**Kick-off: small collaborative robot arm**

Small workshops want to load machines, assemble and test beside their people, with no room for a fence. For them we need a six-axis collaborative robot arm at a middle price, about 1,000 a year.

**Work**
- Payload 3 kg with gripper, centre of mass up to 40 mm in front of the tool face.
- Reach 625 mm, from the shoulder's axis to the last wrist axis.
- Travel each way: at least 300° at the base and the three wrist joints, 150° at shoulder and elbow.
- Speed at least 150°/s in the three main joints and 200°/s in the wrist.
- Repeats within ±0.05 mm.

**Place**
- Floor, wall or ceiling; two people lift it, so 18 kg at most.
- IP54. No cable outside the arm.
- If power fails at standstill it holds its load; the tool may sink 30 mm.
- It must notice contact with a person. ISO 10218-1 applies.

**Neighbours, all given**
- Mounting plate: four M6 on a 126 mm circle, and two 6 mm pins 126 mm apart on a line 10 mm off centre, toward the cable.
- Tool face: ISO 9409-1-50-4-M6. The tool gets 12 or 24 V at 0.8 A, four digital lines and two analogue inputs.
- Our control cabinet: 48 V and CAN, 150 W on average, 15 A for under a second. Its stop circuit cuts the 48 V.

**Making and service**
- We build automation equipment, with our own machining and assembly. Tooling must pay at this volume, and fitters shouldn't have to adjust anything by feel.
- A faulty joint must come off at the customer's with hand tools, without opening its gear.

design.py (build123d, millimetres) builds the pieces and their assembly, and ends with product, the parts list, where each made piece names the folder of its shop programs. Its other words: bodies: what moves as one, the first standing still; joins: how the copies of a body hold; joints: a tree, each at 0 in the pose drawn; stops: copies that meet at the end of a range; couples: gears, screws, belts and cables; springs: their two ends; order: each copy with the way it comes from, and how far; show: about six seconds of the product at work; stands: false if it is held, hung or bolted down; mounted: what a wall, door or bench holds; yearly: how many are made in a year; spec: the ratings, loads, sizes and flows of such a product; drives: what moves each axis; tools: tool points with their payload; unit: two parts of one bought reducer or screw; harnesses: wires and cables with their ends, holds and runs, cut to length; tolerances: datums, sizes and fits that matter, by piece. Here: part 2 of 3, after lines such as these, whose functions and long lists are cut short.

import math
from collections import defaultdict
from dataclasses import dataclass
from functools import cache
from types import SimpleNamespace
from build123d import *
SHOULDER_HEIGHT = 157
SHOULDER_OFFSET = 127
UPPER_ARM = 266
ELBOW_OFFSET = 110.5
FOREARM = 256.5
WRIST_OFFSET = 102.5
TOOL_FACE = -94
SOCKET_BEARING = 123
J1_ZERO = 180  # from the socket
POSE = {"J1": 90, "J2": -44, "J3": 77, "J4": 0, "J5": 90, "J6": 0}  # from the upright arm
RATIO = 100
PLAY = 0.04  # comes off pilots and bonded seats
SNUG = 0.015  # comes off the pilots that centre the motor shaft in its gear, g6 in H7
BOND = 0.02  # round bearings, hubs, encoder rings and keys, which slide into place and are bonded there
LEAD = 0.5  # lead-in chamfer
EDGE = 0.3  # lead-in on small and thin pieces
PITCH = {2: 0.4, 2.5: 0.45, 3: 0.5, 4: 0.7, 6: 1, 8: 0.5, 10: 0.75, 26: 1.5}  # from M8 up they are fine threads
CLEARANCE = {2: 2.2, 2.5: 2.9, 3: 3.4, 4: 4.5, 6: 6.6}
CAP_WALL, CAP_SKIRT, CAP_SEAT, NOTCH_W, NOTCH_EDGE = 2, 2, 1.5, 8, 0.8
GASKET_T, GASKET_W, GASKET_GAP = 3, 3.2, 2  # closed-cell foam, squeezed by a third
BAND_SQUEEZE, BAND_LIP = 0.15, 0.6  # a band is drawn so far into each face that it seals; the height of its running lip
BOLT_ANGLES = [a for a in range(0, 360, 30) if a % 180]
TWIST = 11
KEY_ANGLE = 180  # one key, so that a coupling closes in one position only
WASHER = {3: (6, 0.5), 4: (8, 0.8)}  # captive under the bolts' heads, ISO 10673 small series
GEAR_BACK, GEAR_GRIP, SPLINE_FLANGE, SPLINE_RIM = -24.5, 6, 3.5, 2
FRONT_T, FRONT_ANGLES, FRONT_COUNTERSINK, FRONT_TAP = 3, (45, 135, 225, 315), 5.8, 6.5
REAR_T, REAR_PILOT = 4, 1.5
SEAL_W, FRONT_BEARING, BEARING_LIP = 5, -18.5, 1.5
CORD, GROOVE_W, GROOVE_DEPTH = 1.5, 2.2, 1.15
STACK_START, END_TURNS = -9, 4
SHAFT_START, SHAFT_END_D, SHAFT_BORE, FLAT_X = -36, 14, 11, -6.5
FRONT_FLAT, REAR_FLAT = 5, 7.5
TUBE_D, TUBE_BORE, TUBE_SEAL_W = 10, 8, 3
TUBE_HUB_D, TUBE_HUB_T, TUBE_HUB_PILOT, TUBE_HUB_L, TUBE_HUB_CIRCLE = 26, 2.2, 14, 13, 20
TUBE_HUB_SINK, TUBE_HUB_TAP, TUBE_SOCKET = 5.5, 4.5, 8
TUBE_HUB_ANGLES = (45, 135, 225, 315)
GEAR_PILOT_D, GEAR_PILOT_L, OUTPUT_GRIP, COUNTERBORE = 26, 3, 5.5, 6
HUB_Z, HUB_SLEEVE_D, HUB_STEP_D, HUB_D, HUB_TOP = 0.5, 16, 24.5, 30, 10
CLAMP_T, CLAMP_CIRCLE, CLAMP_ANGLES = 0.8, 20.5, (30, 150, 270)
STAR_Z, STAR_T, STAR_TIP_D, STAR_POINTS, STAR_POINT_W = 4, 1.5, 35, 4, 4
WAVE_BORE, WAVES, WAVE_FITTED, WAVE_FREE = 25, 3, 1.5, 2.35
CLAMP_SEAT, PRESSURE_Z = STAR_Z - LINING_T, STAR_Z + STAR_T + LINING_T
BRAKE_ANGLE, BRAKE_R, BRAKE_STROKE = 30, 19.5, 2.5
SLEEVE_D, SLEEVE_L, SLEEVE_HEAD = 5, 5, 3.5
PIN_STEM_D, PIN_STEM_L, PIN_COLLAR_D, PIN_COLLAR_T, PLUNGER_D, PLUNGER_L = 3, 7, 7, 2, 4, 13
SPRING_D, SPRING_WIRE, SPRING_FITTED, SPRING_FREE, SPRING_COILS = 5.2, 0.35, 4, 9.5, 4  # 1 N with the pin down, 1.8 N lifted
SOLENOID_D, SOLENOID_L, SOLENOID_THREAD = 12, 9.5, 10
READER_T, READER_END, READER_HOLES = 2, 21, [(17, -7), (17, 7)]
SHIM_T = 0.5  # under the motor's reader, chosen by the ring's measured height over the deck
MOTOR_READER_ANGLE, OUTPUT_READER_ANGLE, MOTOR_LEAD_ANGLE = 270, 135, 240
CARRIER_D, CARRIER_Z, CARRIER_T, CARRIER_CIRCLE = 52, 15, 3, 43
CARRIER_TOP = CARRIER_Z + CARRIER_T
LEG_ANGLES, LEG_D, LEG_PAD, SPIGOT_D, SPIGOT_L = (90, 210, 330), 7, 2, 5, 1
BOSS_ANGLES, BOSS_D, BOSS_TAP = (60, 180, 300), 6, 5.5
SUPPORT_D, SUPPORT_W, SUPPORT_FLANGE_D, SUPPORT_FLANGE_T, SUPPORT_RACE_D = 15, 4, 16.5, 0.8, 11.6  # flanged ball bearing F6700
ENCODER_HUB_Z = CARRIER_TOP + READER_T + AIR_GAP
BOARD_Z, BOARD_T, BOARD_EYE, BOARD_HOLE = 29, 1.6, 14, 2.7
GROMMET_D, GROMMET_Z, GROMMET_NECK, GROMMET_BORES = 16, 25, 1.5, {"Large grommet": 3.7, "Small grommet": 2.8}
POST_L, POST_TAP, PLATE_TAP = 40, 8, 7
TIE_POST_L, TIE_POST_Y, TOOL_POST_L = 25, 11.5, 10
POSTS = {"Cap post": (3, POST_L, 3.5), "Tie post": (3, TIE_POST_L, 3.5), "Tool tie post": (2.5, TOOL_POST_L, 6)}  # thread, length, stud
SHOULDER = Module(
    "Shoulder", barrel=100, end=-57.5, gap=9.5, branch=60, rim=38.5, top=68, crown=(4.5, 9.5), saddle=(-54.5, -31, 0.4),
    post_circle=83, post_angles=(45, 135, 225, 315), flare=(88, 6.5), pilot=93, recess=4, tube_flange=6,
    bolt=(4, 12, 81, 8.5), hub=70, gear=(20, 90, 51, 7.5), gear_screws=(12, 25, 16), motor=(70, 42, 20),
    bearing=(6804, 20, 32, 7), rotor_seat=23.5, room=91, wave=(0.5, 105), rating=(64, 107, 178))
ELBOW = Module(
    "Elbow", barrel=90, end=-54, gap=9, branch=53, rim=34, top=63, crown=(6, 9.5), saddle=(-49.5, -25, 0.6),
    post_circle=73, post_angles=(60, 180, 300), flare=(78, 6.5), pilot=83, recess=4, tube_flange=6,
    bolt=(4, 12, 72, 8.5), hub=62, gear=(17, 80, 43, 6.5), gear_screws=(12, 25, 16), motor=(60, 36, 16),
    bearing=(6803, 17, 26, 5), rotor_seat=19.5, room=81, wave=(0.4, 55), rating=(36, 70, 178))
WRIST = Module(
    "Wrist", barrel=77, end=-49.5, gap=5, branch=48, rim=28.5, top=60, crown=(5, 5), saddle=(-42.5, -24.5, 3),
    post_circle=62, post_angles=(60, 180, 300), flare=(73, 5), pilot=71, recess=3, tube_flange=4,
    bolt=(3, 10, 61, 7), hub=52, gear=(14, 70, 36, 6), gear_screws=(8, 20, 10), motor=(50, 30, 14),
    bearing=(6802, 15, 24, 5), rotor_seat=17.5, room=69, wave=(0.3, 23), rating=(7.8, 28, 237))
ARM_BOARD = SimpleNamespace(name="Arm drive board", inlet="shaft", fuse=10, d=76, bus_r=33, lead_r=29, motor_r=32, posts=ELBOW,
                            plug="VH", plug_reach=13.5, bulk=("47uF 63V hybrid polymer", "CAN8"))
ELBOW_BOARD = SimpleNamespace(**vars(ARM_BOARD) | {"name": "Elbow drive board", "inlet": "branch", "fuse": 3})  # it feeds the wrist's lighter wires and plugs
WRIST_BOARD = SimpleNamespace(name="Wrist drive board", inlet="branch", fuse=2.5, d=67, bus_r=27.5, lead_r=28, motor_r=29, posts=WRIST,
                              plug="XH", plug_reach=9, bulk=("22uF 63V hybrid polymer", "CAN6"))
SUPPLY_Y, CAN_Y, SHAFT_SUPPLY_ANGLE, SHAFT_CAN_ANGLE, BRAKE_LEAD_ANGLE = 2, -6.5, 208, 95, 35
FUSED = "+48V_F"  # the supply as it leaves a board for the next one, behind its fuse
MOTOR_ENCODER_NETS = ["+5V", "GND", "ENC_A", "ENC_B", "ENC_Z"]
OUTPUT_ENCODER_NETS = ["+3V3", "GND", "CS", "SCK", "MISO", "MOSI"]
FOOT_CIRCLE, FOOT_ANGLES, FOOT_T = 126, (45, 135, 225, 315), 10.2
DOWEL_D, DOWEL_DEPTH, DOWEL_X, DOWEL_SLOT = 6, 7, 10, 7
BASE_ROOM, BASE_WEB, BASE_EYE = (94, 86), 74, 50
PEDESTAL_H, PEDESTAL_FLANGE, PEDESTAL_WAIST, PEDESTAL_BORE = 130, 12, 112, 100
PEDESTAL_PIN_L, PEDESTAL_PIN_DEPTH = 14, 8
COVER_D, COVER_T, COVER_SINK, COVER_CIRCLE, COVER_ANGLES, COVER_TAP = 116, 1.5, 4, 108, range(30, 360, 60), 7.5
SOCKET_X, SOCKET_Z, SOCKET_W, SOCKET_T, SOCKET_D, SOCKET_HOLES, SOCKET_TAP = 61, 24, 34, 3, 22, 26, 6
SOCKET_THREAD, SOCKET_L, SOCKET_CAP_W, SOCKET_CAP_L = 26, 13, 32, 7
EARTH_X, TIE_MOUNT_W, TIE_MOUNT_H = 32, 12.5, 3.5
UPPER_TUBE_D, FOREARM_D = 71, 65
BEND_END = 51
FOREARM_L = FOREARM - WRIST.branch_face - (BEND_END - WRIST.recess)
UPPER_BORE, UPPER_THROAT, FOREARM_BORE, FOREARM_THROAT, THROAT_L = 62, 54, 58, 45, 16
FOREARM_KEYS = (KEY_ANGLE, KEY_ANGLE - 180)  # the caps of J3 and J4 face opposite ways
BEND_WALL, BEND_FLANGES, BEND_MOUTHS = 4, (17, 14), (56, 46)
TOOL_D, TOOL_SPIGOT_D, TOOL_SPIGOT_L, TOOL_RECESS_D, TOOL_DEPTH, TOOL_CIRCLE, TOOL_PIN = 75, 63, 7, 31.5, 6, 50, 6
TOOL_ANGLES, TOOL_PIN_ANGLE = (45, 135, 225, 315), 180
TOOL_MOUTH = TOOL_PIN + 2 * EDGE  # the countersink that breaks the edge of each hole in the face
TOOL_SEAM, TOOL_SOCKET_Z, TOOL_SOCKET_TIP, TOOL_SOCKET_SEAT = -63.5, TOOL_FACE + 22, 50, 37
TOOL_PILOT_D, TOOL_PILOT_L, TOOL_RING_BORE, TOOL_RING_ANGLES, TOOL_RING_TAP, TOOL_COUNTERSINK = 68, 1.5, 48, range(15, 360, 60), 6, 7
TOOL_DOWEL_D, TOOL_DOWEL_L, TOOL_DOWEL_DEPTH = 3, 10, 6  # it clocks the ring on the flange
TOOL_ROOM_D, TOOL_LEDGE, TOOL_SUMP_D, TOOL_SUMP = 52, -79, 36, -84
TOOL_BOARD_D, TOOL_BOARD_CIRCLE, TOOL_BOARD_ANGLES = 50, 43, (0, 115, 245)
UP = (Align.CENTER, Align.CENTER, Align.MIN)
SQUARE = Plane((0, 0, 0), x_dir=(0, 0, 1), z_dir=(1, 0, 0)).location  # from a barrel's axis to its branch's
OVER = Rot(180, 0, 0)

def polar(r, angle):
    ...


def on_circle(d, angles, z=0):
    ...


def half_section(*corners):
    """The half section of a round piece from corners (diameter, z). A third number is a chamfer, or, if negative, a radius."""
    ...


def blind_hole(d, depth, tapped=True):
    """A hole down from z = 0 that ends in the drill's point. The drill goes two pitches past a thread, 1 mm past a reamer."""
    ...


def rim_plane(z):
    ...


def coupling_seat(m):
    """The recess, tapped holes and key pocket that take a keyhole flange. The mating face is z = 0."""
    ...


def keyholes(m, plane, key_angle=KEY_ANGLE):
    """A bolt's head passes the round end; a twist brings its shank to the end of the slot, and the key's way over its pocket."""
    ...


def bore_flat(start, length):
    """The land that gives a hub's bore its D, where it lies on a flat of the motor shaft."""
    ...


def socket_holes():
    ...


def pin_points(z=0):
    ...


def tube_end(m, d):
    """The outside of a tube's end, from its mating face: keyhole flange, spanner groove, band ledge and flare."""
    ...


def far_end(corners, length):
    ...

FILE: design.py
def make_forearm_tube():
    end = [(FOREARM_BORE, THROAT_L), (FOREARM_THROAT, THROAT_L), (FOREARM_THROAT, 0, LEAD), *tube_end(WRIST, FOREARM_D)]
    with BuildPart() as tube:
        revolve(half_section(*end, *far_end(end, FOREARM_L)), Axis.Z)
        for face, key_angle in zip((Plane.XY, Plane(Pos(0, 0, FOREARM_L) * OVER)), FOREARM_KEYS):
            extrude(keyholes(WRIST, face, key_angle), WRIST.tube_flange, mode=Mode.SUBTRACT)
    return tube.part


# The bend is drawn about the elbow's crossing, with the forearm along +X.
BEND_SEATS = ((ELBOW, Pos(0, 0, ELBOW.face)), (WRIST, Pos(BEND_END - WRIST.recess, 0, -ELBOW_OFFSET) * SQUARE))


@cache
def bend_skin(wall=0):
    """Round sections that fan through a quarter turn, between an outer and an inner ellipse."""
    sections = []
    for angle in range(0, 91, 10):
        along, down = polar(1, angle)
        outer, inner = [Vector(BEND_END - (BEND_END + side * ELBOW.neck / 2) * along, 0,
                               ELBOW.seam - (ELBOW_OFFSET + ELBOW.seam + side * WRIST.neck / 2) * down) for side in (1, -1)]
        across = inner - outer
        plane = Plane((outer + inner) / 2, x_dir=across, z_dir=across.cross(Vector(0, 1, 0)))
        sections.append(Wire.make_circle(across.length / 2 - wall, plane))
    return Solid.make_loft(sections)


@cache
def bend_room(prints=1):
    """The hollow of the bend, with a mouth through each flange"""
    with BuildPart() as room:
        add(bend_skin(BEND_WALL))
        for (m, seat), flange in zip(BEND_SEATS, BEND_FLANGES):
            split(bisect_by=Plane(seat).offset(m.recess - flange), keep=Keep.BOTTOM)
        fillet(room.faces().filter_by(GeomType.PLANE).edges(), 2)
        for (m, seat), flange, mouth in zip(BEND_SEATS, BEND_FLANGES, BEND_MOUTHS):
            with Locations(seat * Pos(0, 0, m.recess - flange - 1)):
                Cylinder(mouth / 2, flange + 1 + prints, align=UP)
    return room.part


def make_elbow_bend():
    with BuildPart() as bend:
        add(bend_skin())
        add(bend_room(), mode=Mode.SUBTRACT)
        for m, seat in BEND_SEATS:
            with Locations(seat):
                add(coupling_seat(m), mode=Mode.SUBTRACT)
    return bend.part


# ---------------------------------------------------------------- tool flange
def make_tool_ring():
    under = TOOL_SEAM - TOOL_PILOT_L
    with BuildPart() as ring:
        revolve(half_section((TOOL_RING_BORE, under, EDGE), (TOOL_PILOT_D - PLAY, under, EDGE), (TOOL_PILOT_D - PLAY, TOOL_SEAM + 0.1),
                             (TOOL_D, TOOL_SEAM + 0.1, EDGE), (TOOL_D, WRIST.seam), (TOOL_RING_BORE, WRIST.seam)), Axis.Z)
        with Locations((0, 0, WRIST.face)):
            add(coupling_seat(WRIST), mode=Mode.SUBTRACT)
        with Locations(*on_circle(WRIST.bolt[2], BOLT_ANGLES, WRIST.face)):
            Hole(3 / 2)
        with Locations(*on_circle(WRIST.bolt[2], TOOL_RING_ANGLES, WRIST.face)):
            CounterSinkHole(CLEARANCE[3] / 2, TOOL_COUNTERSINK / 2, counter_sink_angle=90)
        with Locations((WRIST.bolt[2] / 2, 0, WRIST.face)):
            Hole((TOOL_DOWEL_D + BOND) / 2)
    return ring.part


def make_tool_flange():
    shoulder, seat = TOOL_FACE + TOOL_SPIGOT_L, TOOL_SEAM - TOOL_PILOT_L
    with BuildPart() as flange:
        revolve(half_section(
            (0, TOOL_FACE + TOOL_DEPTH), (TOOL_RECESS_D, TOOL_FACE + TOOL_DEPTH), (TOOL_RECESS_D, TOOL_FACE, 0.8),
            (TOOL_SPIGOT_D - 0.02, TOOL_FACE, 0.8), (TOOL_SPIGOT_D - 0.02, shoulder), (TOOL_D, shoulder, 1), (TOOL_D, TOOL_SEAM, EDGE),
            (TOOL_PILOT_D, TOOL_SEAM, EDGE), (TOOL_PILOT_D, seat), (TOOL_ROOM_D, seat, LEAD), (TOOL_ROOM_D, TOOL_LEDGE),
            (TOOL_SUMP_D, TOOL_LEDGE), (TOOL_SUMP_D, TOOL_SUMP), (0, TOOL_SUMP)), Axis.Z)
        with Locations(*on_circle(TOOL_CIRCLE, TOOL_ANGLES, TOOL_FACE)):
            add(blind_hole(6, TOOL_DEPTH), rotation=(180, 0, 0), mode=Mode.SUBTRACT)
        with Locations(Pos(*polar(TOOL_CIRCLE / 2, TOOL_PIN_ANGLE), TOOL_FACE) * OVER):
            add(blind_hole(TOOL_PIN, TOOL_DEPTH, tapped=False), mode=Mode.SUBTRACT)
        with Locations(*on_circle(TOOL_CIRCLE, (*TOOL_ANGLES, TOOL_PIN_ANGLE), TOOL_FACE)):
            Cone(TOOL_MOUTH / 2, 0, TOOL_MOUTH / 2, align=UP, mode=Mode.SUBTRACT)
        with Locations(*on_circle(WRIST.bolt[2], TOOL_RING_ANGLES, seat)):
            add(blind_hole(3, TOOL_RING_TAP), mode=Mode.SUBTRACT)
        with Locations((WRIST.bolt[2] / 2, 0, seat)):
            add(blind_hole(TOOL_DOWEL_D, TOOL_DOWEL_DEPTH, tapped=False), mode=Mode.SUBTRACT)
        with Locations(*on_circle(TOOL_BOARD_CIRCLE, TOOL_BOARD_ANGLES, TOOL_LEDGE)):
            add(blind_hole(2.5, BOSS_TAP), mode=Mode.SUBTRACT)
        with Locations(Pos(-TOOL_SOCKET_SEAT, 0, TOOL_SOCKET_Z) * Rot(0, -90, 0)):  # spot face and thread for the M8 socket
            Cylinder(10 / 2, 2, align=UP, mode=Mode.SUBTRACT)
            Cylinder(8 / 2, 30, mode=Mode.SUBTRACT)
    return flange.part


# ---------------------------------------------------------------- bought units
def raceway(m, d):
    """The vee in which the crossed rollers run, from front to back."""
    middle = m.gear_front + m.gear[3]
    return [(d, middle - 2.5), (d - 5, middle), (d, middle + 2.5)]


def make_bearing_outer(m):
    back = m.gear_seat - SPLINE_FLANGE
    with BuildPart() as ring:
        revolve(half_section((m.hub + 2, back), (m.gear[1] - PLAY, back), (m.gear[1] - PLAY, m.gear_heads), (m.spline, m.gear_heads),
                             (m.spline, m.gear_front), (m.hub + 2, m.gear_front), *raceway(m, m.hub + 2)), Axis.Z)
        with Locations(*on_circle(m.gear_circle, m.gear_angles, m.gear_seat)):
            Hole(CLEARANCE[3] / 2)
    return ring.part


def make_bearing_inner(m):
    d, web, back = m.hub + 1.9, m.gear_front + 4, m.gear_front + 2 * m.gear[3]
    with BuildPart() as ring:
        revolve(half_section((GEAR_PILOT_D, m.gear_output, EDGE), (d, m.gear_output, EDGE), *raceway(m, d), (d, back),
                             (m.gear[2] + 2, back), (m.gear[2] + 2, web), (GEAR_PILOT_D, web)), Axis.Z)
        with Locations(*on_circle(m.output_circle, m.gear_angles, m.gear_output)):
            Cylinder(3 / 2, OUTPUT_GRIP + 1.5, align=UP, mode=Mode.SUBTRACT)
    return ring.part


def make_circular_spline(m):
    """The gear screws clamp its flange between the output bearing and the housing. Its spigot centres the gear, and its rim the front plate."""
    teeth, d, front, rim = m.gear[2] + 0.1, m.spline - SNUG, m.gear_seat - SPLINE_FLANGE, GEAR_BACK + SPLINE_RIM
    with BuildPart() as spline:
        revolve(half_section((teeth, m.gear_seat), (teeth + 2, m.gear_seat), (teeth + 2, front), (m.gear[1] - PLAY, front),
                             (m.gear[1] - PLAY, m.gear_seat, LEAD), (d, m.gear_seat), (d, rim, LEAD), (m.front_d, rim, EDGE),
                             (m.front_d, GEAR_BACK), (teeth, GEAR_BACK)), Axis.Z)
        with Locations(*on_circle(m.gear_circle, m.gear_angles, m.gear_seat)):
            Hole(CLEARANCE[3] / 2)
        with Locations(*on_circle(m.front_circle, FRONT_ANGLES, GEAR_BACK)):
            Hole(2.5 / 2, FRONT_TAP)
    return spline.part


def make_flexspline(m):
    d, web, rim = m.gear[2], m.gear_front + 4, GEAR_BACK - 0.5
    with BuildPart() as cup:
        revolve(half_section((16, web), (30, web), (30, web + 1), (d, web + 1, -1), (d, rim), (d - 1, rim), (d - 1, web + 1.5, -0.5),
                             (30, web + 1.5), (30, web + 2.5), (16, web + 2.5)), Axis.Z)
    return cup.part


def make_wave_generator(m):
    """It is pressed onto the shaft, which centres it and holds the gear's thrust; its D-bore locks it. The mouth of its hub takes the tube seal."""
    d, front, back = m.gear[2] - 1.1, GEAR_BACK - m.gear[3], GEAR_BACK - 0.5  # the oval cam and its thin bearing are drawn round
    mouth = SHAFT_START - TUBE_SEAL_W
    with BuildPart() as generator:
        revolve(half_section((SHAFT_END_D, mouth, EDGE), (22, mouth, EDGE), (22, front), (d, front, LEAD), (d, back), (SHAFT_END_D, back, 0.2)), Axis.Z)
        add(bore_flat(SHAFT_START, FRONT_FLAT - 0.5))
    return generator.part


def make_stator(m):
    d, bore, front, back = m.motor[0] - PLAY, m.motor[1], STACK_START, m.stack_end
    with BuildPart() as stator:
        revolve(half_section((bore, front), (bore + 2, front), (bore + 2, front - END_TURNS, -1.5), (d - 3, front - END_TURNS, -1.5),
                             (d - 3, front), (d, front), (d, back), (d - 3, back), (d - 3, back + END_TURNS, -1),
                             (bore + 2, back + END_TURNS, -1), (bore + 2, back), (bore, back)), Axis.Z)
    return stator.part


def make_rotor(m):
    with BuildPart() as rotor:
        with BuildSketch(Plane.XY.offset(STACK_START)):
            Circle(m.motor[1] / 2 - 0.5)
            with PolarLocations(m.motor[1] / 2, 10):  # gaps between the magnets
                Rectangle(5, 1.5, mode=Mode.SUBTRACT)
            Circle(m.rotor_seat / 2, mode=Mode.SUBTRACT)
        extrude(amount=m.motor[2])
    return rotor.part


def make_ring(bore, d, width):
    with BuildPart() as ring:
        Cylinder(d / 2, width, align=UP)
        Hole(bore / 2)
    return ring.part


def make_ball_bearing(m, outer):
    _, bore, d, width = m.bearing
    between = bore + 0.32 * (d - bore)
    return make_ring(between + 0.1, d, width) if outer else make_ring(bore, between, width)


def make_shaft_seal(m):
    _, bore, d, _ = m.bearing
    with BuildPart() as seal:
        revolve(half_section((d + 0.2, 0), (d + 0.2, SEAL_W, EDGE), (bore + 1.5, SEAL_W), (bore - 0.2, 1.2), (bore + 1, 0.5), (bore + 2.5, 0.5),
                             (bore + 3.5, SEAL_W - 1.2), (d - 2, SEAL_W - 1.2), (d - 2, 0)), Axis.Z)
    return seal.part


def make_o_ring(m):
    with BuildPart() as ring:
        Torus((m.o_ring + CORD) / 2, CORD / 2)
    return ring.part


def make_tube_seal():
    """It keeps the gear's grease out of the gap between motor shaft and output tube."""
    d = SHAFT_END_D + 0.1
    with BuildPart() as seal:
        revolve(half_section((d, 0), (d, TUBE_SEAL_W, EDGE), (TUBE_D + 0.8, TUBE_SEAL_W), (TUBE_D - 0.2, 0.8), (TUBE_D + 0.4, 0.3), (TUBE_D + 1.2, 0.3),
                             (TUBE_D + 1.8, TUBE_SEAL_W - 1), (d - 1.6, TUBE_SEAL_W - 1), (d - 1.6, 0)), Axis.Z)
    return seal.part


def make_support_bearing(outer):
    under, top, race = SUPPORT_FLANGE_T - SUPPORT_W, SUPPORT_FLANGE_T, SUPPORT_RACE_D
    with BuildPart() as ring:
        if outer:
            revolve(half_section((race + 0.1, under), (SUPPORT_D, under, 0.2), (SUPPORT_D, 0), (SUPPORT_FLANGE_D, 0), (SUPPORT_FLANGE_D, top),
                                 (SUPPORT_D - 1, top), (SUPPORT_D - 1, top - 0.3), (race + 0.1, top - 0.3)), Axis.Z)
        else:
            revolve(half_section((TUBE_D, under, 0.2), (race, under), (race, top), (TUBE_D, top)), Axis.Z)
    return ring.part


def make_wave_spring(m):
    """Its crests are drawn 0.1 into the pressure ring and the hub."""
    thick = m.wave[0]
    rise = lambda a: (WAVE_FITTED + 0.2 - thick) * (1 + math.cos(math.radians(WAVES * a))) / 2 - 0.1
    rims = [Edge.make_spline([Vector(*polar(d / 2, a), rise(a) + z) for a in range(0, 360, 10)], periodic=True, parameters=list(range(37)))
            for d, z in ((WAVE_BORE, 0), (HUB_D, 0), (HUB_D, thick), (WAVE_BORE, thick))]
    with BuildPart() as spring:
        add(Solid(Shell([Face.make_surface_from_curves(a, b) for a, b in zip(rims, rims[1:] + rims[:1])])))
    return spring.part


def make_grommet(bore):
    """It snaps into the board's eye; the neck of its cone grips the wires."""
    neck = GROMMET_Z - BOARD_Z
    with BuildPart() as grommet:
        revolve(half_section((bore, neck), (7, neck), (BOARD_EYE, -0.8), (GROMMET_D, -0.8), (GROMMET_D, 0), (BOARD_EYE + 0.1, 0),
                             (BOARD_EYE + 0.1, BOARD_T), (GROMMET_D, BOARD_T), (GROMMET_D - 1, BOARD_T + 0.6), (BOARD_EYE - 1, BOARD_T + 0.6),
                             (BOARD_EYE - 3, -0.5), (bore + 1, neck + GROMMET_NECK), (bore, neck + GROMMET_NECK)), Axis.Z)
    return grommet.part


PIN_Z = SLEEVE_HEAD + BRAKE_STROKE  # the pin is drawn lifted
SOLENOID_NOSE = PIN_Z + PIN_COLLAR_T + SPRING_FITTED - CARRIER_TOP


def make_solenoid():
    pole = PIN_Z + PIN_COLLAR_T + PLUNGER_L - CARRIER_TOP
    with BuildPart() as solenoid:
        revolve(half_section((0, pole), (PLUNGER_D, pole), (PLUNGER_D, SOLENOID_NOSE), (SOLENOID_THREAD, SOLENOID_NOSE, LEAD),
                             (SOLENOID_THREAD, 0), (SOLENOID_D, 0), (SOLENOID_D, SOLENOID_L, LEAD), (0, SOLENOID_L)), Axis.Z)
        with Locations((0, 0, SOLENOID_L)):
            Box(1.2, SOLENOID_D, 2, mode=Mode.SUBTRACT)
    return solenoid.part


def make_reader():
    with BuildPart() as reader:
        with BuildSketch():
            with Locations((READER_END - 5.75, 0)):
                RectangleRounded(11.5, 19, 2)
            with Locations(*READER_HOLES):
                Circle(CLEARANCE[2] / 2, mode=Mode.SUBTRACT)
        extrude(amount=READER_T)
        with Locations((READER_END - 3, 0)):
            Box(6, 8, 2 * READER_T, align=UP)
    return reader.part


def make_post(d, length, stud):
    with BuildPart() as post:
        with BuildSketch():
            RegularPolygon(5 / 2, 6, major_radius=False, rotation=30)
        extrude(amount=length)
        with Locations((0, 0, -stud)):
            Cylinder(d / 2, stud, align=UP)
        with Locations((0, 0, length)):
            Hole(d / 2, POST_TAP)
    return post.part


def make_key(width):
    with BuildPart() as key:
        with BuildSketch():
            SlotOverall(2 * width, width)
        extrude(amount=width / 2, both=True)
        chamfer(key.edges().group_by(Axis.Z)[0], 0.2)
    return key.part


def make_tool_dowel():
    with BuildPart() as dowel:
        revolve(half_section((0, 0), (TOOL_DOWEL_D, 0, EDGE), (TOOL_DOWEL_D, TOOL_DOWEL_L, EDGE), (0, TOOL_DOWEL_L)), Axis.Z)
    return dowel.part


def make_pedestal_pin():
    with BuildPart() as pin:
        revolve(half_section((0, 0), (DOWEL_D, 0, EDGE), (DOWEL_D, PEDESTAL_PIN_L, EDGE), (0, PEDESTAL_PIN_L)), Axis.Z)
    return pin.part


def make_tie_mount():
    with BuildPart() as mount:
        Box(TIE_MOUNT_W, TIE_MOUNT_W, 1, align=UP)
        Box(7, 4, TIE_MOUNT_H, align=UP)
        with Locations((0, 0, 1)):
            Box(3.4, 4, 1.5, align=UP, mode=Mode.SUBTRACT)
    return mount.part


def make_base_socket():
    with BuildPart() as socket:
        with BuildSketch():
            RectangleRounded(SOCKET_W, SOCKET_W, 4.2)
            with GridLocations(SOCKET_HOLES, SOCKET_HOLES, 2, 2):
                Circle(CLEARANCE[3] / 2, mode=Mode.SUBTRACT)
        extrude(amount=SOCKET_T)
        revolve(half_section((0, -15), (SOCKET_D - 0.4, -15, LEAD), (SOCKET_D - 0.4, 1), (SOCKET_THREAD, 1), (SOCKET_THREAD, SOCKET_L, LEAD),
                             (SOCKET_D, SOCKET_L), (SOCKET_D, 4), (0, 4)), Axis.Z)
        with Locations((0, 0, 4)), PolarLocations(6, 5):
            Cylinder(1, 7, align=UP)
    return socket.part


def make_socket_cap():
    """The base socket's dust cap, with the stud for its chain."""
    with BuildPart() as cap:
        with BuildSketch(Plane.XY.offset(-SOCKET_CAP_L)):
            RegularPolygon(SOCKET_CAP_W / 2, 8, major_radius=False, rotation=22.5)
        extrude(amount=SOCKET_CAP_L + 1.5)
        chamfer(cap.edges().group_by(Axis.Z)[-1], 0.8)
        revolve(half_section((0, 0), (6, 0), (6, 3.5, LEAD), (0, 3.5)), Axis.Z)
        with Locations((0, 0, -SOCKET_CAP_L)):
            Cylinder(SOCKET_THREAD / 2, SOCKET_CAP_L, align=UP, mode=Mode.SUBTRACT)
    return cap.part


def make_tool_socket():
    tip = TOOL_SOCKET_TIP - TOOL_SOCKET_SEAT
    with BuildPart() as socket:
        revolve(half_section((0, -11), (8, -11, LEAD), (8, 0), (9.5, 0), (9.5, 2), (12, 2, LEAD), (12, tip, 0.8), (0, tip)), Axis.Z)
        with Locations((0, 0, 2)), PolarLocations(6.1, 24):  # the knurl of its cap
            Box(0.55, 0.55, tip, rotation=(0, 0, 45), align=UP, mode=Mode.SUBTRACT)
    return socket.part


def make_screw(kind, d, length):
    """A standard screw, with its bearing face, or the top of a countersunk head, on z = 0."""
    head_d, head_h = {"ISO4762": ({2: 3.8, 2.5: 4.5, 3: 5.5, 4: 7, 6: 10}[d], d), "ISO7380": (1.9 * d, 0.55 * d),
                      "ISO10644": ({3: 5.5, 4: 7}.get(d), {3: 2, 4: 2.8}.get(d)), "ISO10642": (2.24 * d, 0)}[kind]
    with BuildPart() as screw:
        revolve(half_section((0, 0), (d, 0), (d, -length, 0.12 * d), (0, -length)), Axis.Z)
        if kind == "ISO10644":
            Cylinder(WASHER[d][0] / 2, WASHER[d][1], align=UP)
            with BuildSketch(Plane.XY.offset(WASHER[d][1])):
                RegularPolygon(head_d / 2, 6, major_radius=False)
            extrude(amount=head_h)
        else:
            head = {"ISO4762": [(head_d, 0), (head_d, head_h, 0.1 * d), (0, head_h)],
                    "ISO7380": [(head_d, 0), (head_d, 0.25), (0.85 * head_d, 0.8), (0.45 * head_d, head_h), (0, head_h)],
                    "ISO10642": [(head_d, 0), (0, -head_d / 2)]}[kind]
            revolve(half_section((0, 0), *head), Axis.Z)
            with BuildSketch(Plane.XY.offset(head_h)):
                RegularPolygon(d / 3, 6, major_radius=False)
            extrude(amount=-0.45 * d, mode=Mode.SUBTRACT)
    return screw.part


# ---------------------------------------------------------------- list of pieces
ORANGE, BLACK, ANODISED = "#e27c30 paint", "#222224 paint", "#18181a anodised"
PIECES, PLACES, BODIES, JOINS = {}, defaultdict(list), defaultdict(list), []


def made(name, material, finish, **more):
    PIECES[name] = {"folder": name.lower().replace(" ", "_"), "material": material, "finish": finish, **more}


def bought(name, what, **more):
    PIECES[name] = {"bought": what, **more}


def thread(male, d, start, end):
    return {"male": male, "d": d, "pitch": PITCH[d], "from": list(start), "to": list(end)}


def list_module(m, gear_grams, gear_rating, motor_grams, motor_rating):
    n = m.name
    made(f"{n} housing", "aluminium A356", ORANGE)
    made(f"{n} cap", "PC-ABS V0", "#242426 plastic")
    made(f"{n} cap gasket", "foam", "black rubber")
    made(f"{n} gap ring", "acetal (POM)", "black plastic", flexible=True)  # a split ring, sprung over the coupling
    made(f"{n} seam band", "rubber NBR", "black rubber")
    made(f"{n} tube band", "rubber NBR", "black rubber")
    made(f"{n} output flange", "aluminium 6061-T6", ANODISED)
    made(f"{n} front plate", "aluminium 6061-T6", "aluminium")
    made(f"{n} rear plate", "aluminium 6061-T6", "aluminium")
    made(f"{n} motor shaft", "alloy steel 42CrMo4", "steel")
    made(f"{n} output tube", "stainless steel 304", "stainless steel")
    gear = f"strain wave reducer size {m.gear[0]}, {RATIO}:1, hollow, with crossed-roller output bearing, wave generator bored H6, {gear_rating}"
    tapped = {"output bearing inner": [thread(False, 3, p, (*p[:2], p[2] + OUTPUT_GRIP + 1.5)) for p in on_circle(m.output_circle, m.gear_angles, m.gear_output)],
              "circular spline": [thread(False, 2.5, p, (*p[:2], p[2] - FRONT_TAP)) for p in on_circle(m.front_circle, FRONT_ANGLES, GEAR_BACK)]}
    for part, grams in zip(("output bearing outer", "output bearing inner", "circular spline", "flexspline", "wave generator"), gear_grams):
        bought(f"{n} {part}", gear, material="steel", finish="steel", grams=grams, threads=tapped.get(part, []))
    motor = f"frameless servo motor {m.motor[0]} x {m.motor[2]}, 48 V, {motor_rating}"
    bought(f"{n} stator", motor, material="steel", finish="copper", grams=motor_grams[0])
    bought(f"{n} rotor", motor, material="steel", finish="steel", grams=motor_grams[1])
    bought(f"{n} bearing outer ring", f"BEARING {m.bearing[0]}")
    bought(f"{n} bearing inner ring", f"BEARING {m.bearing[0]}")
    bought(f"{n} shaft seal", f"radial shaft seal {m.bearing[1]}x{m.bearing[2]}x{SEAL_W} NBR", material="rubber NBR", finish="black rubber", grams=2)
    bought(f"{n} O-ring", f"ORING {m.o_ring}x{CORD}")
    bought(f"{n} wave spring", f"wave spring washer {WAVE_BORE}x{HUB_D}x{m.wave[0]}, {WAVES} waves, free height {WAVE_FREE}, {m.wave[1]} N at {WAVE_FITTED}",
           material="spring steel", finish="blackened steel", flexible=True)


list_module(SHOULDER, (290, 310, 270, 25, 90), "high-torque series, 64 N m on average, 107 N m peak, 180 N m in emergency stops",
            (340, 130), "0.9 N m at 5.5 A, 1.5 N m peak, 3000 rpm")
list_module(ELBOW, (205, 210, 190, 18, 55), "high-torque series, 51 N m on average, 70 N m peak, 100 N m in emergency stops",
            (220, 80), "0.5 N m at 3 A, 1 N m peak, 3000 rpm")
list_module(WRIST, (125, 140, 140, 12, 40), "7.8 N m rated, 28 N m peak, 40 N m in emergency stops",
            (135, 45), "0.15 N m at 1.2 A, 0.4 N m peak, 4000 rpm")
made("Base", "aluminium A356", BLACK)
made("Base cover", "aluminium 5052-H32", "aluminium")
made("Base gasket", "foam", "black rubber")
made("Pedestal", "aluminium 6061-T6", ANODISED)
made("Upper tube", "aluminium 6061-T6", ORANGE)
made("Elbow bend", "aluminium A356", ORANGE)
made("Forearm tube", "aluminium 6061-T6", ORANGE)
made("Tool ring", "aluminium 6061-T6", ANODISED)
made("Tool flange", "aluminium 6061-T6", ANODISED)
made("Tube hub", "aluminium 6061-T6", "aluminium")
made("Wire bush", "PA6", "white plastic")
made("Brake hub", "aluminium 7075-T6", "aluminium")
made("Brake star", "spring steel", "steel")
made("Wrist brake star", "spring steel", "steel")
made("Clamp ring", "spring steel", "steel")
made("Pressure ring", "spring steel", "steel")
made("Brake lining", "card", "brown card")  # resin-bonded friction paper, cut on a steel-rule die
made("Brake pin", "case-hardening steel 16MnCr5", "steel")
made("Pin sleeve", "phosphor bronze", "bronze")
made("Brake spring", "spring steel", "steel")
made("Carrier", "aluminium A380", "aluminium")
made("Encoder hub", "aluminium 6061-T6", "aluminium")
for board_name in (ARM_BOARD.name, ELBOW_BOARD.name, WRIST_BOARD.name, "Tool board"):
    made(board_name, "FR4", "green plastic")
for ring_name, ring_grams in (("inner", 0.7), ("outer", 1.4)):
    bought(f"Support bearing {ring_name} ring", "flanged ball bearing F6700ZZ 10x15x4", material="steel", finish="steel", grams=ring_grams)
bought("Tube seal", f"radial shaft seal {TUBE_D}x{SHAFT_END_D}x{TUBE_SEAL_W} NBR", material="rubber NBR", finish="black rubber", grams=0.5)
bought("Reader shim", f"shim washer 2.2x4, chosen from 0.1 to 0.9 to set the air gap, drawn {SHIM_T}", material="stainless steel 304", finish="stainless steel")
for grommet_name, grommet_bore in GROMMET_BORES.items():
    bought(grommet_name, f"conical cable grommet for a {BOARD_EYE} mm hole, {grommet_bore} mm neck", material="rubber EPDM", finish="grey rubber", grams=0.4)
bought("Brake solenoid", "tubular pull solenoid coil 12 mm, steel-cased, 12 V 3 W, 2 N at 2.5 mm on a 48 V pulse, with anti-residual shim, M10x0.75 nose",
       material="steel", finish="zinc steel", grams=9, threads=[thread(True, SOLENOID_THREAD, (0, 0, 0), (0, 0, SOLENOID_NOSE))])
bought("Motor encoder ring", "incremental magnetic encoder ring 24x17x2", material="steel", finish="dark grey plastic", grams=3)
bought("Output encoder ring", "absolute magnetic encoder ring 24x17x2, two tracks", material="steel", finish="dark grey plastic", grams=3)
bought("Motor encoder reader", "incremental encoder read head, ABZ, 5 V, with leads", material="FR4", finish="blue plastic", grams=2)
bought("Output encoder reader", "absolute encoder read head, 19 bit SPI, 3.3 V, self-calibrating, with leads", material="FR4", finish="blue plastic", grams=2)
for post_name, (post_d, post_length, post_stud) in POSTS.items():
    bought(post_name, f"hexagon spacer M{post_d} x {post_length}, male-female", material="brass", finish="nickel", grams=7 * post_length / POST_L,
           threads=[thread(True, post_d, (0, 0, 0), (0, 0, -post_stud)), thread(False, post_d, (0, 0, post_length), (0, 0, post_length - POST_TAP))])
bought("Tool dowel", f"ISO2338 {TOOL_DOWEL_D}x{TOOL_DOWEL_L}")
bought("Pedestal pin", f"ISO2338 {DOWEL_D}x{PEDESTAL_PIN_L}")
bought("Tie mount", "self-adhesive cable tie mount 12.5 x 12.5", material="PA6", finish="white plastic", grams=0.3)
bought("Base socket", "square-flange circular socket, 5 pins, 25 A 250 V, IP67", material="zinc", finish="nickel", grams=45,
       threads=[thread(True, SOCKET_THREAD, (0, 0, SOCKET_T), (0, 0, SOCKET_L))])
bought("Socket cap", f"screw-on dust cap for a circular socket, M{SOCKET_THREAD}", material="zinc", finish="nickel", grams=22,
       threads=[thread(False, SOCKET_THREAD, (0, 0, -SOCKET_CAP_L), (0, 0, 0))])
bought("Tool socket", "M8 panel socket, 8 pins, 1.5 A, with screw cap", material="brass", finish="nickel", grams=9,
       threads=[thread(True, 8, (0, 0, 0), (0, 0, -11))])
# The caps' screws go in dry, since threadlocker cracks PC-ABS. Every other screw is set with it, which is listed as no join
SCREWS = {
    "Coupling bolt M4": ("ISO10644", *SHOULDER.bolt[:2]), "Coupling bolt M3": ("ISO10644", *WRIST.bolt[:2]),
    **{f"Screw M{d}x{length}": ("ISO4762", d, length) for d, length in (
        (2, 5), (2, 6), (2.5, 6), (2.5, 25), (3, 10), (3, 16), (3, 20), (3, 25), (4, 10), (6, 20))},
    "Button screw M3x8": ("ISO7380", 3, 8), "Tool ring screw": ("ISO10642", 3, 12), "Front plate screw": ("ISO10642", 2.5, 8),
    "Earth screw": ("ISO4762", 4, 10)}
for screw_name, screw_size in SCREWS.items():
    bought(screw_name, "{} M{}x{}".format(*screw_size))
PIECES["Button screw M3x8"]["finish"] = "zinc steel"
for size, bolt_length, *_ in (SHOULDER.bolt, WRIST.bolt):
    bought(f"Coupling bolt M{size}", f"hexagon bolt with captive washer, ISO 10644 M{size}x{bolt_length}, 8.8", material="steel", finish="blackened steel",
           threads=[thread(True, size, (0, 0, 0), (0, 0, -bolt_length))])
    bought(f"Coupling key {size}", f"parallel key DIN 6885 A {size}x{size}x{2 * size}", material="steel", finish="steel")


# ---------------------------------------------------------------- where everything stands
def place(piece, body, frame):
    """Enters one more copy of a piece, and gives its name."""
    PLACES[piece].append(frame)
    BODIES[body].append(f"{piece}-{len(PLACES[piece])}")
    return BODIES[body][-1]


def place_all(piece, body, frame, points, turn=Location()):
    return [place(piece, body, frame * Pos(p) * turn) for p in points]


def at(frame, *point):
    return [round(v, 3) for v in (frame * Pos(*point)).position]


def way(frame, *direction):
    return [round(v, 6) for v in (frame * Pos(*direction)).position - frame.position]


def put(copies, direction=None, travel=50):
    step = {"put": [copies] if isinstance(copies, str) else copies}
    return {**step, "from": direction, "travel": travel} if direction else step


def group(name, *steps):
    return {"group": name, "steps": list(steps)}


def turned_by(joint):
    return Rot(0, 0, POSE[joint])


def standing_bolts(m, body, seat):
    """The ten bolts of a coupling, as a step of assembly."""
    # They stand a turn loose until the flange is twisted home, and are then tightened by spanner through the gap
    frames = [seat * Rot(0, 0, a) * Pos(m.bolt[2] / 2, 0, 0) * Rot(0, 0, 30) for a in BOLT_ANGLES]
    return put([place(f"Coupling bolt M{m.bolt[0]}", body, f) for f in frames], way(seat, 0, 0, 1), 20)


def twist_on(copies, seat, side, m, link):
    """A bayonet step, and the key that locks it. Side 1: the keyhole flange comes onto the bolts; -1: the bolts come into the flange.
    The key goes in through the gap and is bonded in the link's pocket. In service the flange lifts off it once the bolts are slack."""
    body = next(name for name, members in BODIES.items() if link in members)
    pocket = seat * Rot(0, 0, KEY_ANGLE) * Pos(m.bolt[2] / 2, 0, 0)
    key = place(f"Coupling key {m.key}", body, pocket)
    JOINS.append([key, link, "glue"])
    return [{**put(copies, way(seat, 0, 0, side), 30), "turn": {"at": at(seat, 0, 0, 0), "axis": way(seat, 0, 0, 1), "angle": -side * TWIST}},
            {"put": [key], "path": [way(pocket, 0, 0, m.tube_flange + m.key / 2 + 0.2), way(pocket, 25, 0, 0)]}]

def fit_joint(name, m, frame, output, body, output_body, branch_flange):
    """Places one joint module: its housing at frame on body, its output flange at output on output_body."""
    j = SimpleNamespace(name=name, m=m, frame=frame, output=output, body=body, output_body=output_body)
    j.deck, j.branch, j.seat = frame * Pos(0, 0, m.deck), frame * Pos(m.branch_face, 0, 0) * SQUARE, output * Pos(0, 0, m.face)
    j.brake = j.deck * Rot(0, 0, BRAKE_ANGLE) * Pos(BRAKE_R, 0, 0)
    j.size = {SHOULDER: ARM_BOARD, ELBOW: ELBOW_BOARD, WRIST: WRIST_BOARD}[m]
    n, deck, rotor_body, pin_body = m.name, j.deck, f"{name} rotor", f"{name} brake pin"
    front, back = way(frame, 0, 0, -1), way(frame, 0, 0, 1)

    # Motor
    j.housing, j.stator = place(f"{n} housing", body, frame), place(f"{n} stator", body, frame)
    rear_plate, j.sleeve = place(f"{n} rear plate", body, frame), place("Pin sleeve", body, j.brake)
    plate_screws = place_all("Screw M4x10", body, deck, on_circle(m.plate_circle, LEG_ANGLES))
    shaft, j.rotor = place(f"{n} motor shaft", rotor_body, frame), place(f"{n} rotor", rotor_body, frame)
    bearings = [[place(f"{n} bearing {ring} ring", b, frame * Pos(0, 0, z)) for ring, b in (("inner", rotor_body), ("outer", body))]
                for z in (FRONT_BEARING, m.rear_bearing)]
    front_plate, seal = place(f"{n} front plate", body, frame), place(f"{n} shaft seal", body, frame * Pos(0, 0, GEAR_BACK))
    o_ring = place(f"{n} O-ring", body, frame * Pos(0, 0, GEAR_BACK + GROOVE_DEPTH / 2))

    # Gear and output
    j.generator = place(f"{n} wave generator", rotor_body, frame)
    tube_seal = place("Tube seal", rotor_body, frame * Pos(0, 0, SHAFT_START - TUBE_SEAL_W))
    front_screws = place_all("Front plate screw", body, frame, on_circle(m.front_circle, FRONT_ANGLES, GEAR_BACK + FRONT_T - 0.1))
    j.flexspline = place(f"{n} flexspline", output_body, output)
    gear = [place(f"{n} circular spline", body, frame), place(f"{n} output bearing outer", body, frame),
            place(f"{n} output bearing inner", output_body, output), j.flexspline]
    gear_screws = place_all(f"Screw M3x{m.gear_screws[1]}", body, frame, on_circle(m.gear_circle, m.gear_angles, m.gear_heads), OVER)
    flange = place(f"{n} output flange", output_body, output)
    flange_screws = place_all(f"Screw M3x{m.gear_screws[2]}", output_body, output, on_circle(m.output_circle, m.gear_angles, m.output_seat), OVER)
    hub_face = j.seat * Pos(0, 0, TUBE_HUB_SINK - TUBE_HUB_T)
    tube_hub, j.bush = place("Tube hub", output_body, hub_face * Pos(0, 0, TUBE_HUB_T)), place("Wire bush", output_body, hub_face)
    tube = place(f"{n} output tube", output_body, output * Pos(0, 0, m.tube_start))
    tube_screws = place_all("Screw M2.5x6", output_body, hub_face, on_circle(TUBE_HUB_CIRCLE, TUBE_HUB_ANGLES), OVER)

    # Brake
    brake_hub, star = place("Brake hub", rotor_body, deck), place("Wrist brake star" if m is WRIST else "Brake star", rotor_body, deck * Pos(0, 0, STAR_Z))
    linings = place_all("Brake lining", rotor_body, deck, [(0, 0, STAR_Z + STAR_T), (0, 0, CLAMP_SEAT)])
    pressure_ring = place("Pressure ring", rotor_body, deck * Pos(0, 0, PRESSURE_Z))
    wave_spring = place(f"{n} wave spring", rotor_body, deck * Pos(0, 0, PRESSURE_Z + CLAMP_T))
    clamp_ring = place("Clamp ring", rotor_body, deck * Pos(0, 0, CLAMP_SEAT - CLAMP_T))
    clamp_screws = place_all("Screw M2x6", rotor_body, deck, on_circle(CLAMP_CIRCLE, CLAMP_ANGLES, CLAMP_SEAT - CLAMP_T), OVER)
    j.pin = place("Brake pin", pin_body, j.brake * Pos(0, 0, PIN_Z))
    j.spring = place("Brake spring", body, j.brake * Pos(0, 0, PIN_Z + PIN_COLLAR_T))
    j.solenoid = place("Brake solenoid", body, j.brake * Pos(0, 0, CARRIER_TOP))

    # Encoders and board
    motor_ring = place("Motor encoder ring", rotor_body, deck * Pos(0, 0, HUB_TOP))
    j.carrier = place("Carrier", body, deck)
    support = [place(f"Support bearing {ring} ring", b, deck * Pos(0, 0, CARRIER_TOP)) for ring, b in (("inner", output_body), ("outer", body))]
    carrier_screws = place_all("Screw M2.5x25", body, deck, on_circle(CARRIER_CIRCLE, LEG_ANGLES, CARRIER_TOP + LEG_PAD))
    j.reader_frames = [deck * Rot(0, 0, MOTOR_READER_ANGLE) * Pos(0, 0, CARRIER_Z - SHIM_T) * OVER,
                       deck * Rot(0, 0, OUTPUT_READER_ANGLE) * Pos(0, 0, CARRIER_TOP)]
    j.readers = [place(f"{kind} encoder reader", body, f) for kind, f in zip(("Motor", "Output"), j.reader_frames)]
    reader_screws = [place_all(f"Screw M2x{length}", body, f * Pos(0, 0, READER_T), READER_HOLES) for f, length in zip(j.reader_frames, (6, 5))]
    shims = place_all("Reader shim", body, j.reader_frames[0] * Pos(0, 0, -SHIM_T), READER_HOLES)
    encoder_hub, output_ring = [place(piece, output_body, deck * Pos(0, 0, ENCODER_HUB_Z)) for piece in ("Encoder hub", "Output encoder ring")]
    j.board, j.grommet = [place(piece, body, deck * Pos(0, 0, BOARD_Z)) for piece in (j.size.name, "Large grommet" if m is SHOULDER else "Small grommet")]
    board_screws = place_all("Screw M2.5x6", body, deck, on_circle(CARRIER_CIRCLE, BOSS_ANGLES, BOARD_Z + BOARD_T))
    j.wired_after = board_screws[0]
    posts = [place("Cap post", body, deck * Rot(0, 0, a) * Pos(m.post_circle / 2, 0, 0)) for a in m.post_angles]
    j.tie_post = place("Tie post", body, deck * Pos(*m.tie_post))

    JOINS.extend([[j.stator, j.housing, "glue"], [j.rotor, shaft, "glue"], [j.sleeve, rear_plate, "press"], [seal, front_plate, "press"],
                  *[[inner, shaft, "press"] for inner, _ in bearings],
                  *[[outer, plate, "glue"] for (_, outer), plate in zip(bearings, (front_plate, rear_plate))],
                  [tube, tube_hub, "glue"], [j.bush, tube_hub, "glue"],
                  [motor_ring, brake_hub, "glue"], [output_ring, encoder_hub, "glue"], [encoder_hub, tube, "glue"],
                  [support[0], tube, "glue"], [support[1], j.carrier, "press"], [j.grommet, j.board, "snap"],
                  [j.generator, shaft, "press"], [tube_seal, j.generator, "press"], [brake_hub, shaft, "glue"]])
    j.build = group(
        f"{name} module", put(j.housing), put(j.stator, front, 90),
        group(f"{name} rear plate", put(rear_plate), put(j.sleeve, back, 15)), put(f"@{name} rear plate", back), put(plate_screws, back),
        group(f"{name} rotor set", put(shaft), put(j.rotor, back), put(bearings[0], front), put(bearings[1], back),
              group(f"{name} front plate", put(front_plate), put(seal, front, 15)), put(f"@{name} front plate", front),
              put(j.generator, front, 20), put(tube_seal, front, 15), put(o_ring, front), put(gear, front), put(front_screws, back, 70)),
        put(f"@{name} rotor set", front, 110), put(gear_screws, front),
        put(flange, front, 20), put(flange_screws, front, 30),
        group(f"{name} output shaft", put(tube_hub), put(tube, back, 20), put(j.bush, front, 15)),
        put(f"@{name} output shaft", front, 130), put(tube_screws, front, 20),
        group(f"{name} brake wheel", put(brake_hub),
              *[put(piece, front, 15) for piece in (wave_spring, pressure_ring, linings[0], star, linings[1], clamp_ring, clamp_screws)],
              put(motor_ring, back, 15)),
        put(f"@{name} brake wheel", back), put(j.pin, back), put(j.spring, back),
        group(f"{name} carrier", put(j.carrier), put(support, back, 20), put(shims, front, 25), put(j.readers[0], front, 25), put(reader_screws[0], front, 25),
              put(j.readers[1], back, 20), put(reader_screws[1], back, 20), put(j.solenoid, back, 20)),
        put(f"@{name} carrier", back), put(carrier_screws, back),
        group(f"{name} encoder wheel", put(encoder_hub), put(output_ring, front, 15)),
        put(f"@{name} encoder wheel", back, 30), put(j.tie_post, back),
        group(f"{name} board", put(j.board), put(j.grommet, front, 15)), put(f"@{name} board", back, 30), put(board_screws, back, 20), put(posts, back),
        standing_bolts(m, body, j.branch * Pos(0, 0, branch_flange)))

    # What closes the joint once it is wired. A band doesn't open: it waits stretched on the neck, and is slid over its ring
    j.close = [put(place(f"{n} cap gasket", body, frame * rim_plane(m.rim + CAP_SKIRT).offset((GASKET_GAP - GASKET_T) / 2).location), back),
               put(place(f"{n} cap", body, frame), back),
               put(place_all("Button screw M3x8", body, deck, on_circle(m.post_circle, m.post_angles, POST_L + CAP_SEAT)), back, 20),
               {"put": [place(f"{n} gap ring", output_body, output * Pos(0, 0, m.seam))], "in_place": "opened"},
               {"put": [place(f"{n} seam band", output_body, output * Pos(0, 0, m.seam - BAND_SQUEEZE))], "in_place": "opened"}]
    return j


BASE_FRAME = Pos(0, 0, PEDESTAL_H) * Rot(0, 0, SOCKET_BEARING)
OUT1 = BASE_FRAME * Pos(0, 0, SHOULDER_HEIGHT) * Rot(0, 0, J1_ZERO)
OUT2 = OUT1 * turned_by("J1") * Pos(SHOULDER_OFFSET, 0, 0) * SQUARE
ELBOW_FRAME = OUT2 * turned_by("J2") * Pos(UPPER_ARM, 0, 0)
OUT3 = ELBOW_FRAME * turned_by("J3")
FRAME4 = OUT3 * Pos(FOREARM, 0, -ELBOW_OFFSET) * Rot(0, 180, 0)
FRAME5 = FRAME4 * turned_by("J4") * Pos(0, 0, -WRIST_OFFSET) * SQUARE
FRAME6 = FRAME5 * turned_by("J5") * Pos(0, 0, -WRIST_OFFSET) * SQUARE
TOOL = FRAME6 * turned_by("J6")
LINKS = ["base", "shoulder", "upper arm", "forearm", "wrist 1", "wrist 2", "tool"]

place("Base", "base", BASE_FRAME)
J1 = fit_joint("J1", SHOULDER, OUT1 * turned_by("J1"), OUT1, "shoulder", "base", SHOULDER.disc)
J2 = fit_joint("J2", SHOULDER, OUT2 * turned_by("J2"), OUT2, "upper arm", "shoulder", SHOULDER.tube_flange)
J3 = fit_joint("J3", ELBOW, ELBOW_FRAME * Rot(0, 0, 180), OUT3, "upper arm", "forearm", ELBOW.tube_flange)
J4 = fit_joint("J4", WRIST, FRAME4, FRAME4 * turned_by("J4"), "forearm", "wrist 1", WRIST.tube_flange)
J5 = fit_joint("J5", WRIST, FRAME5, FRAME5 * turned_by("J5"), "wrist 1", "wrist 2", WRIST.disc)
J6 = fit_joint("J6", WRIST, FRAME6, TOOL, "wrist 2", "tool", WRIST.disc)
AXES = [J1, J2, J3, J4, J5, J6]
BEND_SEAT = OUT3 * BEND_SEATS[1][1]
OUTWARD, DOWN, INTO_TOOL = way(BASE_FRAME, 1, 0, 0), [0, 0, -1], way(TOOL, 0, 0, 1)
COVER_Z = COVER_SINK - COVER_T
TUBE_BANDS = [place(f"{m.name} tube band", body, seat * Pos(0, 0, m.tube_flange - BAND_SQUEEZE)) for m, body, seat in (
    (SHOULDER, "upper arm", J2.branch), (ELBOW, "upper arm", J3.branch), (WRIST, "forearm", BEND_SEAT), (WRIST, "forearm", J4.branch))]
TOOL_POST = TOOL * Pos(TOOL_BOARD_CIRCLE / 2, 0, TOOL_LEDGE + BOARD_T)  # it is also the board's third screw
TIE_MOUNT = BASE_FRAME * Pos(0, EARTH_X, BASE_WEB) * OVER
JOINS.extend([[place("Tie mount", "base", TIE_MOUNT), "Base-1", "glue"], ["Tool dowel-1", "Tool flange-1", "press"],
              *[[f"Pedestal pin-{k}", "Pedestal-1", "press"] for k in (1, 2)]])

ORDER = [
    put("Base-1"),
    put(place("Base socket", "base", BASE_FRAME * Pos(SOCKET_X, 0, SOCKET_Z) * SQUARE), OUTWARD, 30),
    put(place_all("Button screw M3x8", "base", BASE_FRAME * Pos(SOCKET_T, 0, 0), socket_holes(), SQUARE), OUTWARD, 20),
    put(place("Earth screw", "base", BASE_FRAME * Pos(EARTH_X, 0, BASE_WEB - 0.8) * OVER), DOWN, 90),
    put("Tie mount-1", DOWN, 90),
    standing_bolts(SHOULDER, "base", J1.seat * Pos(0, 0, SHOULDER.disc)),
    J1.build, *twist_on("@J1 module", J1.seat, 1, SHOULDER, "Base-1"),
    J2.build, *twist_on("@J2 module", J1.branch, 1, SHOULDER, J1.housing),
    group("upper arm", J3.build, put("@J3 module"), *twist_on(place("Upper tube", "upper arm", J2.branch), J3.branch, 1, ELBOW, J3.housing)),
    *twist_on("@upper arm", J2.branch, 1, SHOULDER, J2.housing),
    group("bend", put(place("Elbow bend", "forearm", OUT3)), standing_bolts(ELBOW, "forearm", J3.seat * Pos(0, 0, ELBOW.disc)),
          standing_bolts(WRIST, "forearm", BEND_SEAT * Pos(0, 0, WRIST.tube_flange))),
    *twist_on("@bend", J3.seat, -1, ELBOW, "Elbow bend-1"),
    *twist_on(place("Forearm tube", "forearm", BEND_SEAT), BEND_SEAT, 1, WRIST, "Elbow bend-1"),
    *[step for j in (J4, J5, J6) for step in (j.build, *twist_on(f"@{j.name} module", j.branch, -1, WRIST, j.housing))],
    group("tool", put(place("Tool flange", "tool", TOOL)),
          put(place("Tool board", "tool", TOOL * Pos(0, 0, TOOL_LEDGE)), INTO_TOOL, 30),
          put(place_all("Screw M2.5x6", "tool", TOOL, on_circle(TOOL_BOARD_CIRCLE, TOOL_BOARD_ANGLES[1:], TOOL_LEDGE + BOARD_T)), INTO_TOOL, 30),
          put(place("Tool tie post", "tool", TOOL_POST), INTO_TOOL, 30),
          put(place("Tool socket", "tool", TOOL * Pos(-TOOL_SOCKET_SEAT, 0, TOOL_SOCKET_Z) * Rot(0, -90, 0)), way(TOOL, -1, 0, 0), 20),
          put(place("Tool dowel", "tool", TOOL * Pos(WRIST.bolt[2] / 2, 0, TOOL_SEAM - TOOL_PILOT_L - TOOL_DOWEL_DEPTH)), INTO_TOOL, 20),
          put(place("Tool ring", "tool", TOOL), INTO_TOOL, 20),
          put(place_all("Tool ring screw", "tool", TOOL, on_circle(WRIST.bolt[2], TOOL_RING_ANGLES, WRIST.face - 0.14)), INTO_TOOL, 20),
          standing_bolts(WRIST, "tool", J6.seat * Pos(0, 0, WRIST.disc))),
    *twist_on("@tool", J6.seat, -1, WRIST, "Tool ring-1"),
    *[step for j in AXES for step in j.close],
    {"put": TUBE_BANDS, "in_place": "opened"},  # closed rings: they wait on their tubes, and are stretched over the flare
    put(place("Base gasket", "base", BASE_FRAME * Pos(0, 0, COVER_SINK + (GASKET_GAP - GASKET_T) / 2)), DOWN, 20),
    put(place("Base cover", "base", BASE_FRAME * Pos(0, 0, COVER_Z)), DOWN, 20),
    put(place_all("Button screw M3x8", "base", BASE_FRAME, on_circle(COVER_CIRCLE, COVER_ANGLES, COVER_Z), OVER), DOWN, 20),
    put(place("Socket cap", "base", BASE_FRAME * Pos(SOCKET_X + SOCKET_L, 0, SOCKET_Z) * SQUARE), OUTWARD, 20),
    group("pedestal", put(place("Pedestal", "base", BASE_FRAME)),
          put(place_all("Pedestal pin", "base", BASE_FRAME, pin_points(-PEDESTAL_PIN_DEPTH)), [0, 0, 1], 20)),
    put("@pedestal", DOWN, 20),
    # These screws come in from the side, over the foot, and drop into their holes
    *[{"put": [place("Screw M6x20", "base", BASE_FRAME * Pos(*p))], "path": [[0, 0, 22], way(BASE_FRAME, *polar(60, a), 0)]}
      for a, p in zip(FOOT_ANGLES, on_circle(FOOT_CIRCLE, FOOT_ANGLES, FOOT_T))]]


# ---------------------------------------------------------------- wiring
# 48 V:  from the cabinet, which holds the main fuse, through the base socket: 3 A in a usual cycle, 15 A for under a second.
#        It enters J1 and J2 through the shaft, the other joints through the branch. Each board feeds its own drive first, and
#        passes the supply on through a slow fuse that is within the rating of the wires and plugs behind it: 10 A at J1 and
#        J2, 3 A at J3, 2.5 A in the wrist. The stop button opens the cabinet's contactors in this rail. The brake chopper and
#        a discharge resistor stay on the arm's side of them; under 38 V every board cuts its gates and its brake coil,
#        whatever its controller does, and the pins drop.
# 12 V:  0.6 A, made on each drive board, for its gate drivers; from it 5 V and 3.3 V for the encoders and the controller.
# Tool:  off, 12 V or 24 V, 0.8 A, made on the tool board by a 1 A converter, which is switched off over 0.9 A; a 1 A fuse backs that.
# Earth: from the socket to a toothed lug on bare metal in the base.
# CAN:   a twisted pair from the base socket through the six drive boards to the tool board, which terminates it.
# Each joint's own board drives its motor (three half bridges, socket J5, motor leads) and its brake (low-side switch, J6,
# brake leads), and reads its motor encoder (J7) and its output encoder (J8) through their leads.
LEAD_LENGTHS = {SHOULDER: (20, 19, 30, 24), ELBOW: (21, 19, 30, 24), WRIST: (28, 19, 30, 24)}  # motor, brake, encoders
SHAFT_TAILS, TOOL_TAILS = {"VH": (17, 13), "XH": (16, 13)}, (32, 27)  # from a hold to the supply plug and to the CAN plug
BRANCH_TAILS = {SHOULDER: (22, 25), ELBOW: (22, 23), WRIST: (19, 23)}
SOCKET_TAIL, EARTH_LENGTH, TOOL_LEAD_LENGTH = 90, 70, 32
SIGNAL_COLOURS = ("red", "black", "white", "green", "yellow", "blue", "grey", "brown")
SOCKET_BACK, TOOL_SOCKET_BACK = SOCKET_X - 15, 11 - TOOL_SOCKET_SEAT


def leads(j, name, unit, frame, ref, length, points, wires, pitch):
    """The leads of a unit, which leave it along the frame's X, to their socket on the joint's board."""
    return {"name": f"{j.name} {name} leads", "after": j.wired_after,
            "ends": {"unit": {"on": unit, "by": "lead", "at": at(frame, 0, 0, 0), "out": way(frame, 1, 0, 0), "row": way(frame, 0, 1, 0), "pitch": pitch},
                     "drive": {"board": j.board, "ref": ref, "fitted_in_place": unit == j.stator}},
            "runs": [["unit", length, *points, "drive"]],
            "wires": [[net, f"unit.{k}", f"drive.{pin}", *wire] for k, (net, pin, *wire) in enumerate(wires, 1)]}


def joint_leads(j):
    m, lengths = j.m, LEAD_LENGTHS[j.m]
    gauge, amps = {SHOULDER: (20, 5.5), ELBOW: (20, 3), WRIST: (22, 1.2)}[m]
    round_edge = lambda angle: [at(j.deck, *polar(j.size.lead_r + 3.5, angle), BOARD_Z - 2)]
    winding = j.frame * Rot(0, 0, MOTOR_LEAD_ANGLE) * Pos(m.lead_r, 0, m.stack_end + END_TURNS) * Rot(0, -90, 0)
    return [
        leads(j, "motor", j.stator, winding, "J5", lengths[0], [],
              [(net, k, f"AWG{gauge} silicone {colour}", amps) for k, net, colour in ((1, "U", "yellow"), (2, "V", "green"), (3, "W", "blue"))], 2.5),
        leads(j, "brake", j.solenoid, j.brake * Pos(SOLENOID_D / 2, 0, CARRIER_TOP + 3), "J6", lengths[1], round_edge(BRAKE_LEAD_ANGLE),
              [("+48V", 1, "AWG28 silicone orange", 0.25), ("BRAKE", 3, "AWG28 silicone brown", 0.25)], 1.2),
        *[leads(j, f"{kind} encoder", reader, j.deck * Rot(0, 0, angle) * Pos(READER_END, 0, z), ref, length, round_edge(angle),
                [(net, k, f"AWG30 silicone {SIGNAL_COLOURS[k - 1]}", 0.02) for k, net in enumerate(nets, 1)], 1)
          for kind, reader, angle, z, ref, length, nets in (
              ("motor", j.readers[0], MOTOR_READER_ANGLE, CARRIER_Z - SHIM_T - READER_T, "J7", lengths[2], MOTOR_ENCODER_NETS),
              ("output", j.readers[1], OUTPUT_READER_ANGLE, CARRIER_TOP + READER_T, "J8", lengths[3], OUTPUT_ENCODER_NETS))]]


def supply_net(size, side):
    """The net on pin 1 of a drive board's supply socket at the shaft or at the branch."""
    return "+48V" if side == size.inlet else FUSED


def board_plugs(board, refs, rail, tails, held, points, in_shaft=False, **when):
    """One end of a bus section: its supply and CAN plugs, the hold that keeps twist and pull from them, and the way on from there.
    No plug passes the output tube: there the crimped contacts are threaded first, then pushed into their housings."""
    hold, plugs = f"{board} hold", [f"{board} {ref}" for ref in refs]
    return SimpleNamespace(
        ends={plug: {"board": board, "ref": ref, "fitted_in_place": in_shaft, **when} for plug, ref in zip(plugs, refs)}, rail=rail,
        hold=hold, held=held, points=points, runs=[[plugs[0], tails[0], hold], {"via": [plugs[1], tails[1], hold], "cover": "twisted"}],
        pins=[f"{plug}.{k}" for plug in plugs for k in (1, 2)])


def through_shaft(j):
    """From the board's inner sockets through its grommet and down the output tube."""
    held = {"by": j.grommet, "at": at(j.deck, 0, 0, GROMMET_Z + GROMMET_NECK / 2), "along": way(j.deck, 0, 0, 1)}
    return board_plugs(j.board, ("J3", "J4"), supply_net(j.size, "shaft"), SHAFT_TAILS[j.size.plug], held, [at(j.seat, 0, 0, 1)], in_shaft=True)


def through_branch(j):
    """From the board's outer sockets to the tie post, down the channel and out of the branch."""
    x = j.m.channel_x
    tie, mouth = Vector(x + 2.3, TIE_POST_Y - 4, TIE_POST_L - 3), Vector(x + 4.5, 0, -REAR_T)
    held = {"tie": j.tie_post, "at": at(j.deck, *tie), "along": way(j.deck, *(tie - mouth).normalized())}
    return board_plugs(j.board, ("J1", "J2"), supply_net(j.size, "branch"), BRANCH_TAILS[j.m], held,
                       [at(j.deck, *mouth), at(j.frame, x + 9, 0, 0)], after=j.wired_after)


# A turn round the axis in the tool flange takes up the twist of J6, a loop in the base that of J1.
TOOL_TIE = {"tie": "Tool tie post-1", "at": at(TOOL_POST, -4.2, 0, TOOL_POST_L - 2), "along": way(TOOL, 0, 1, 0)}
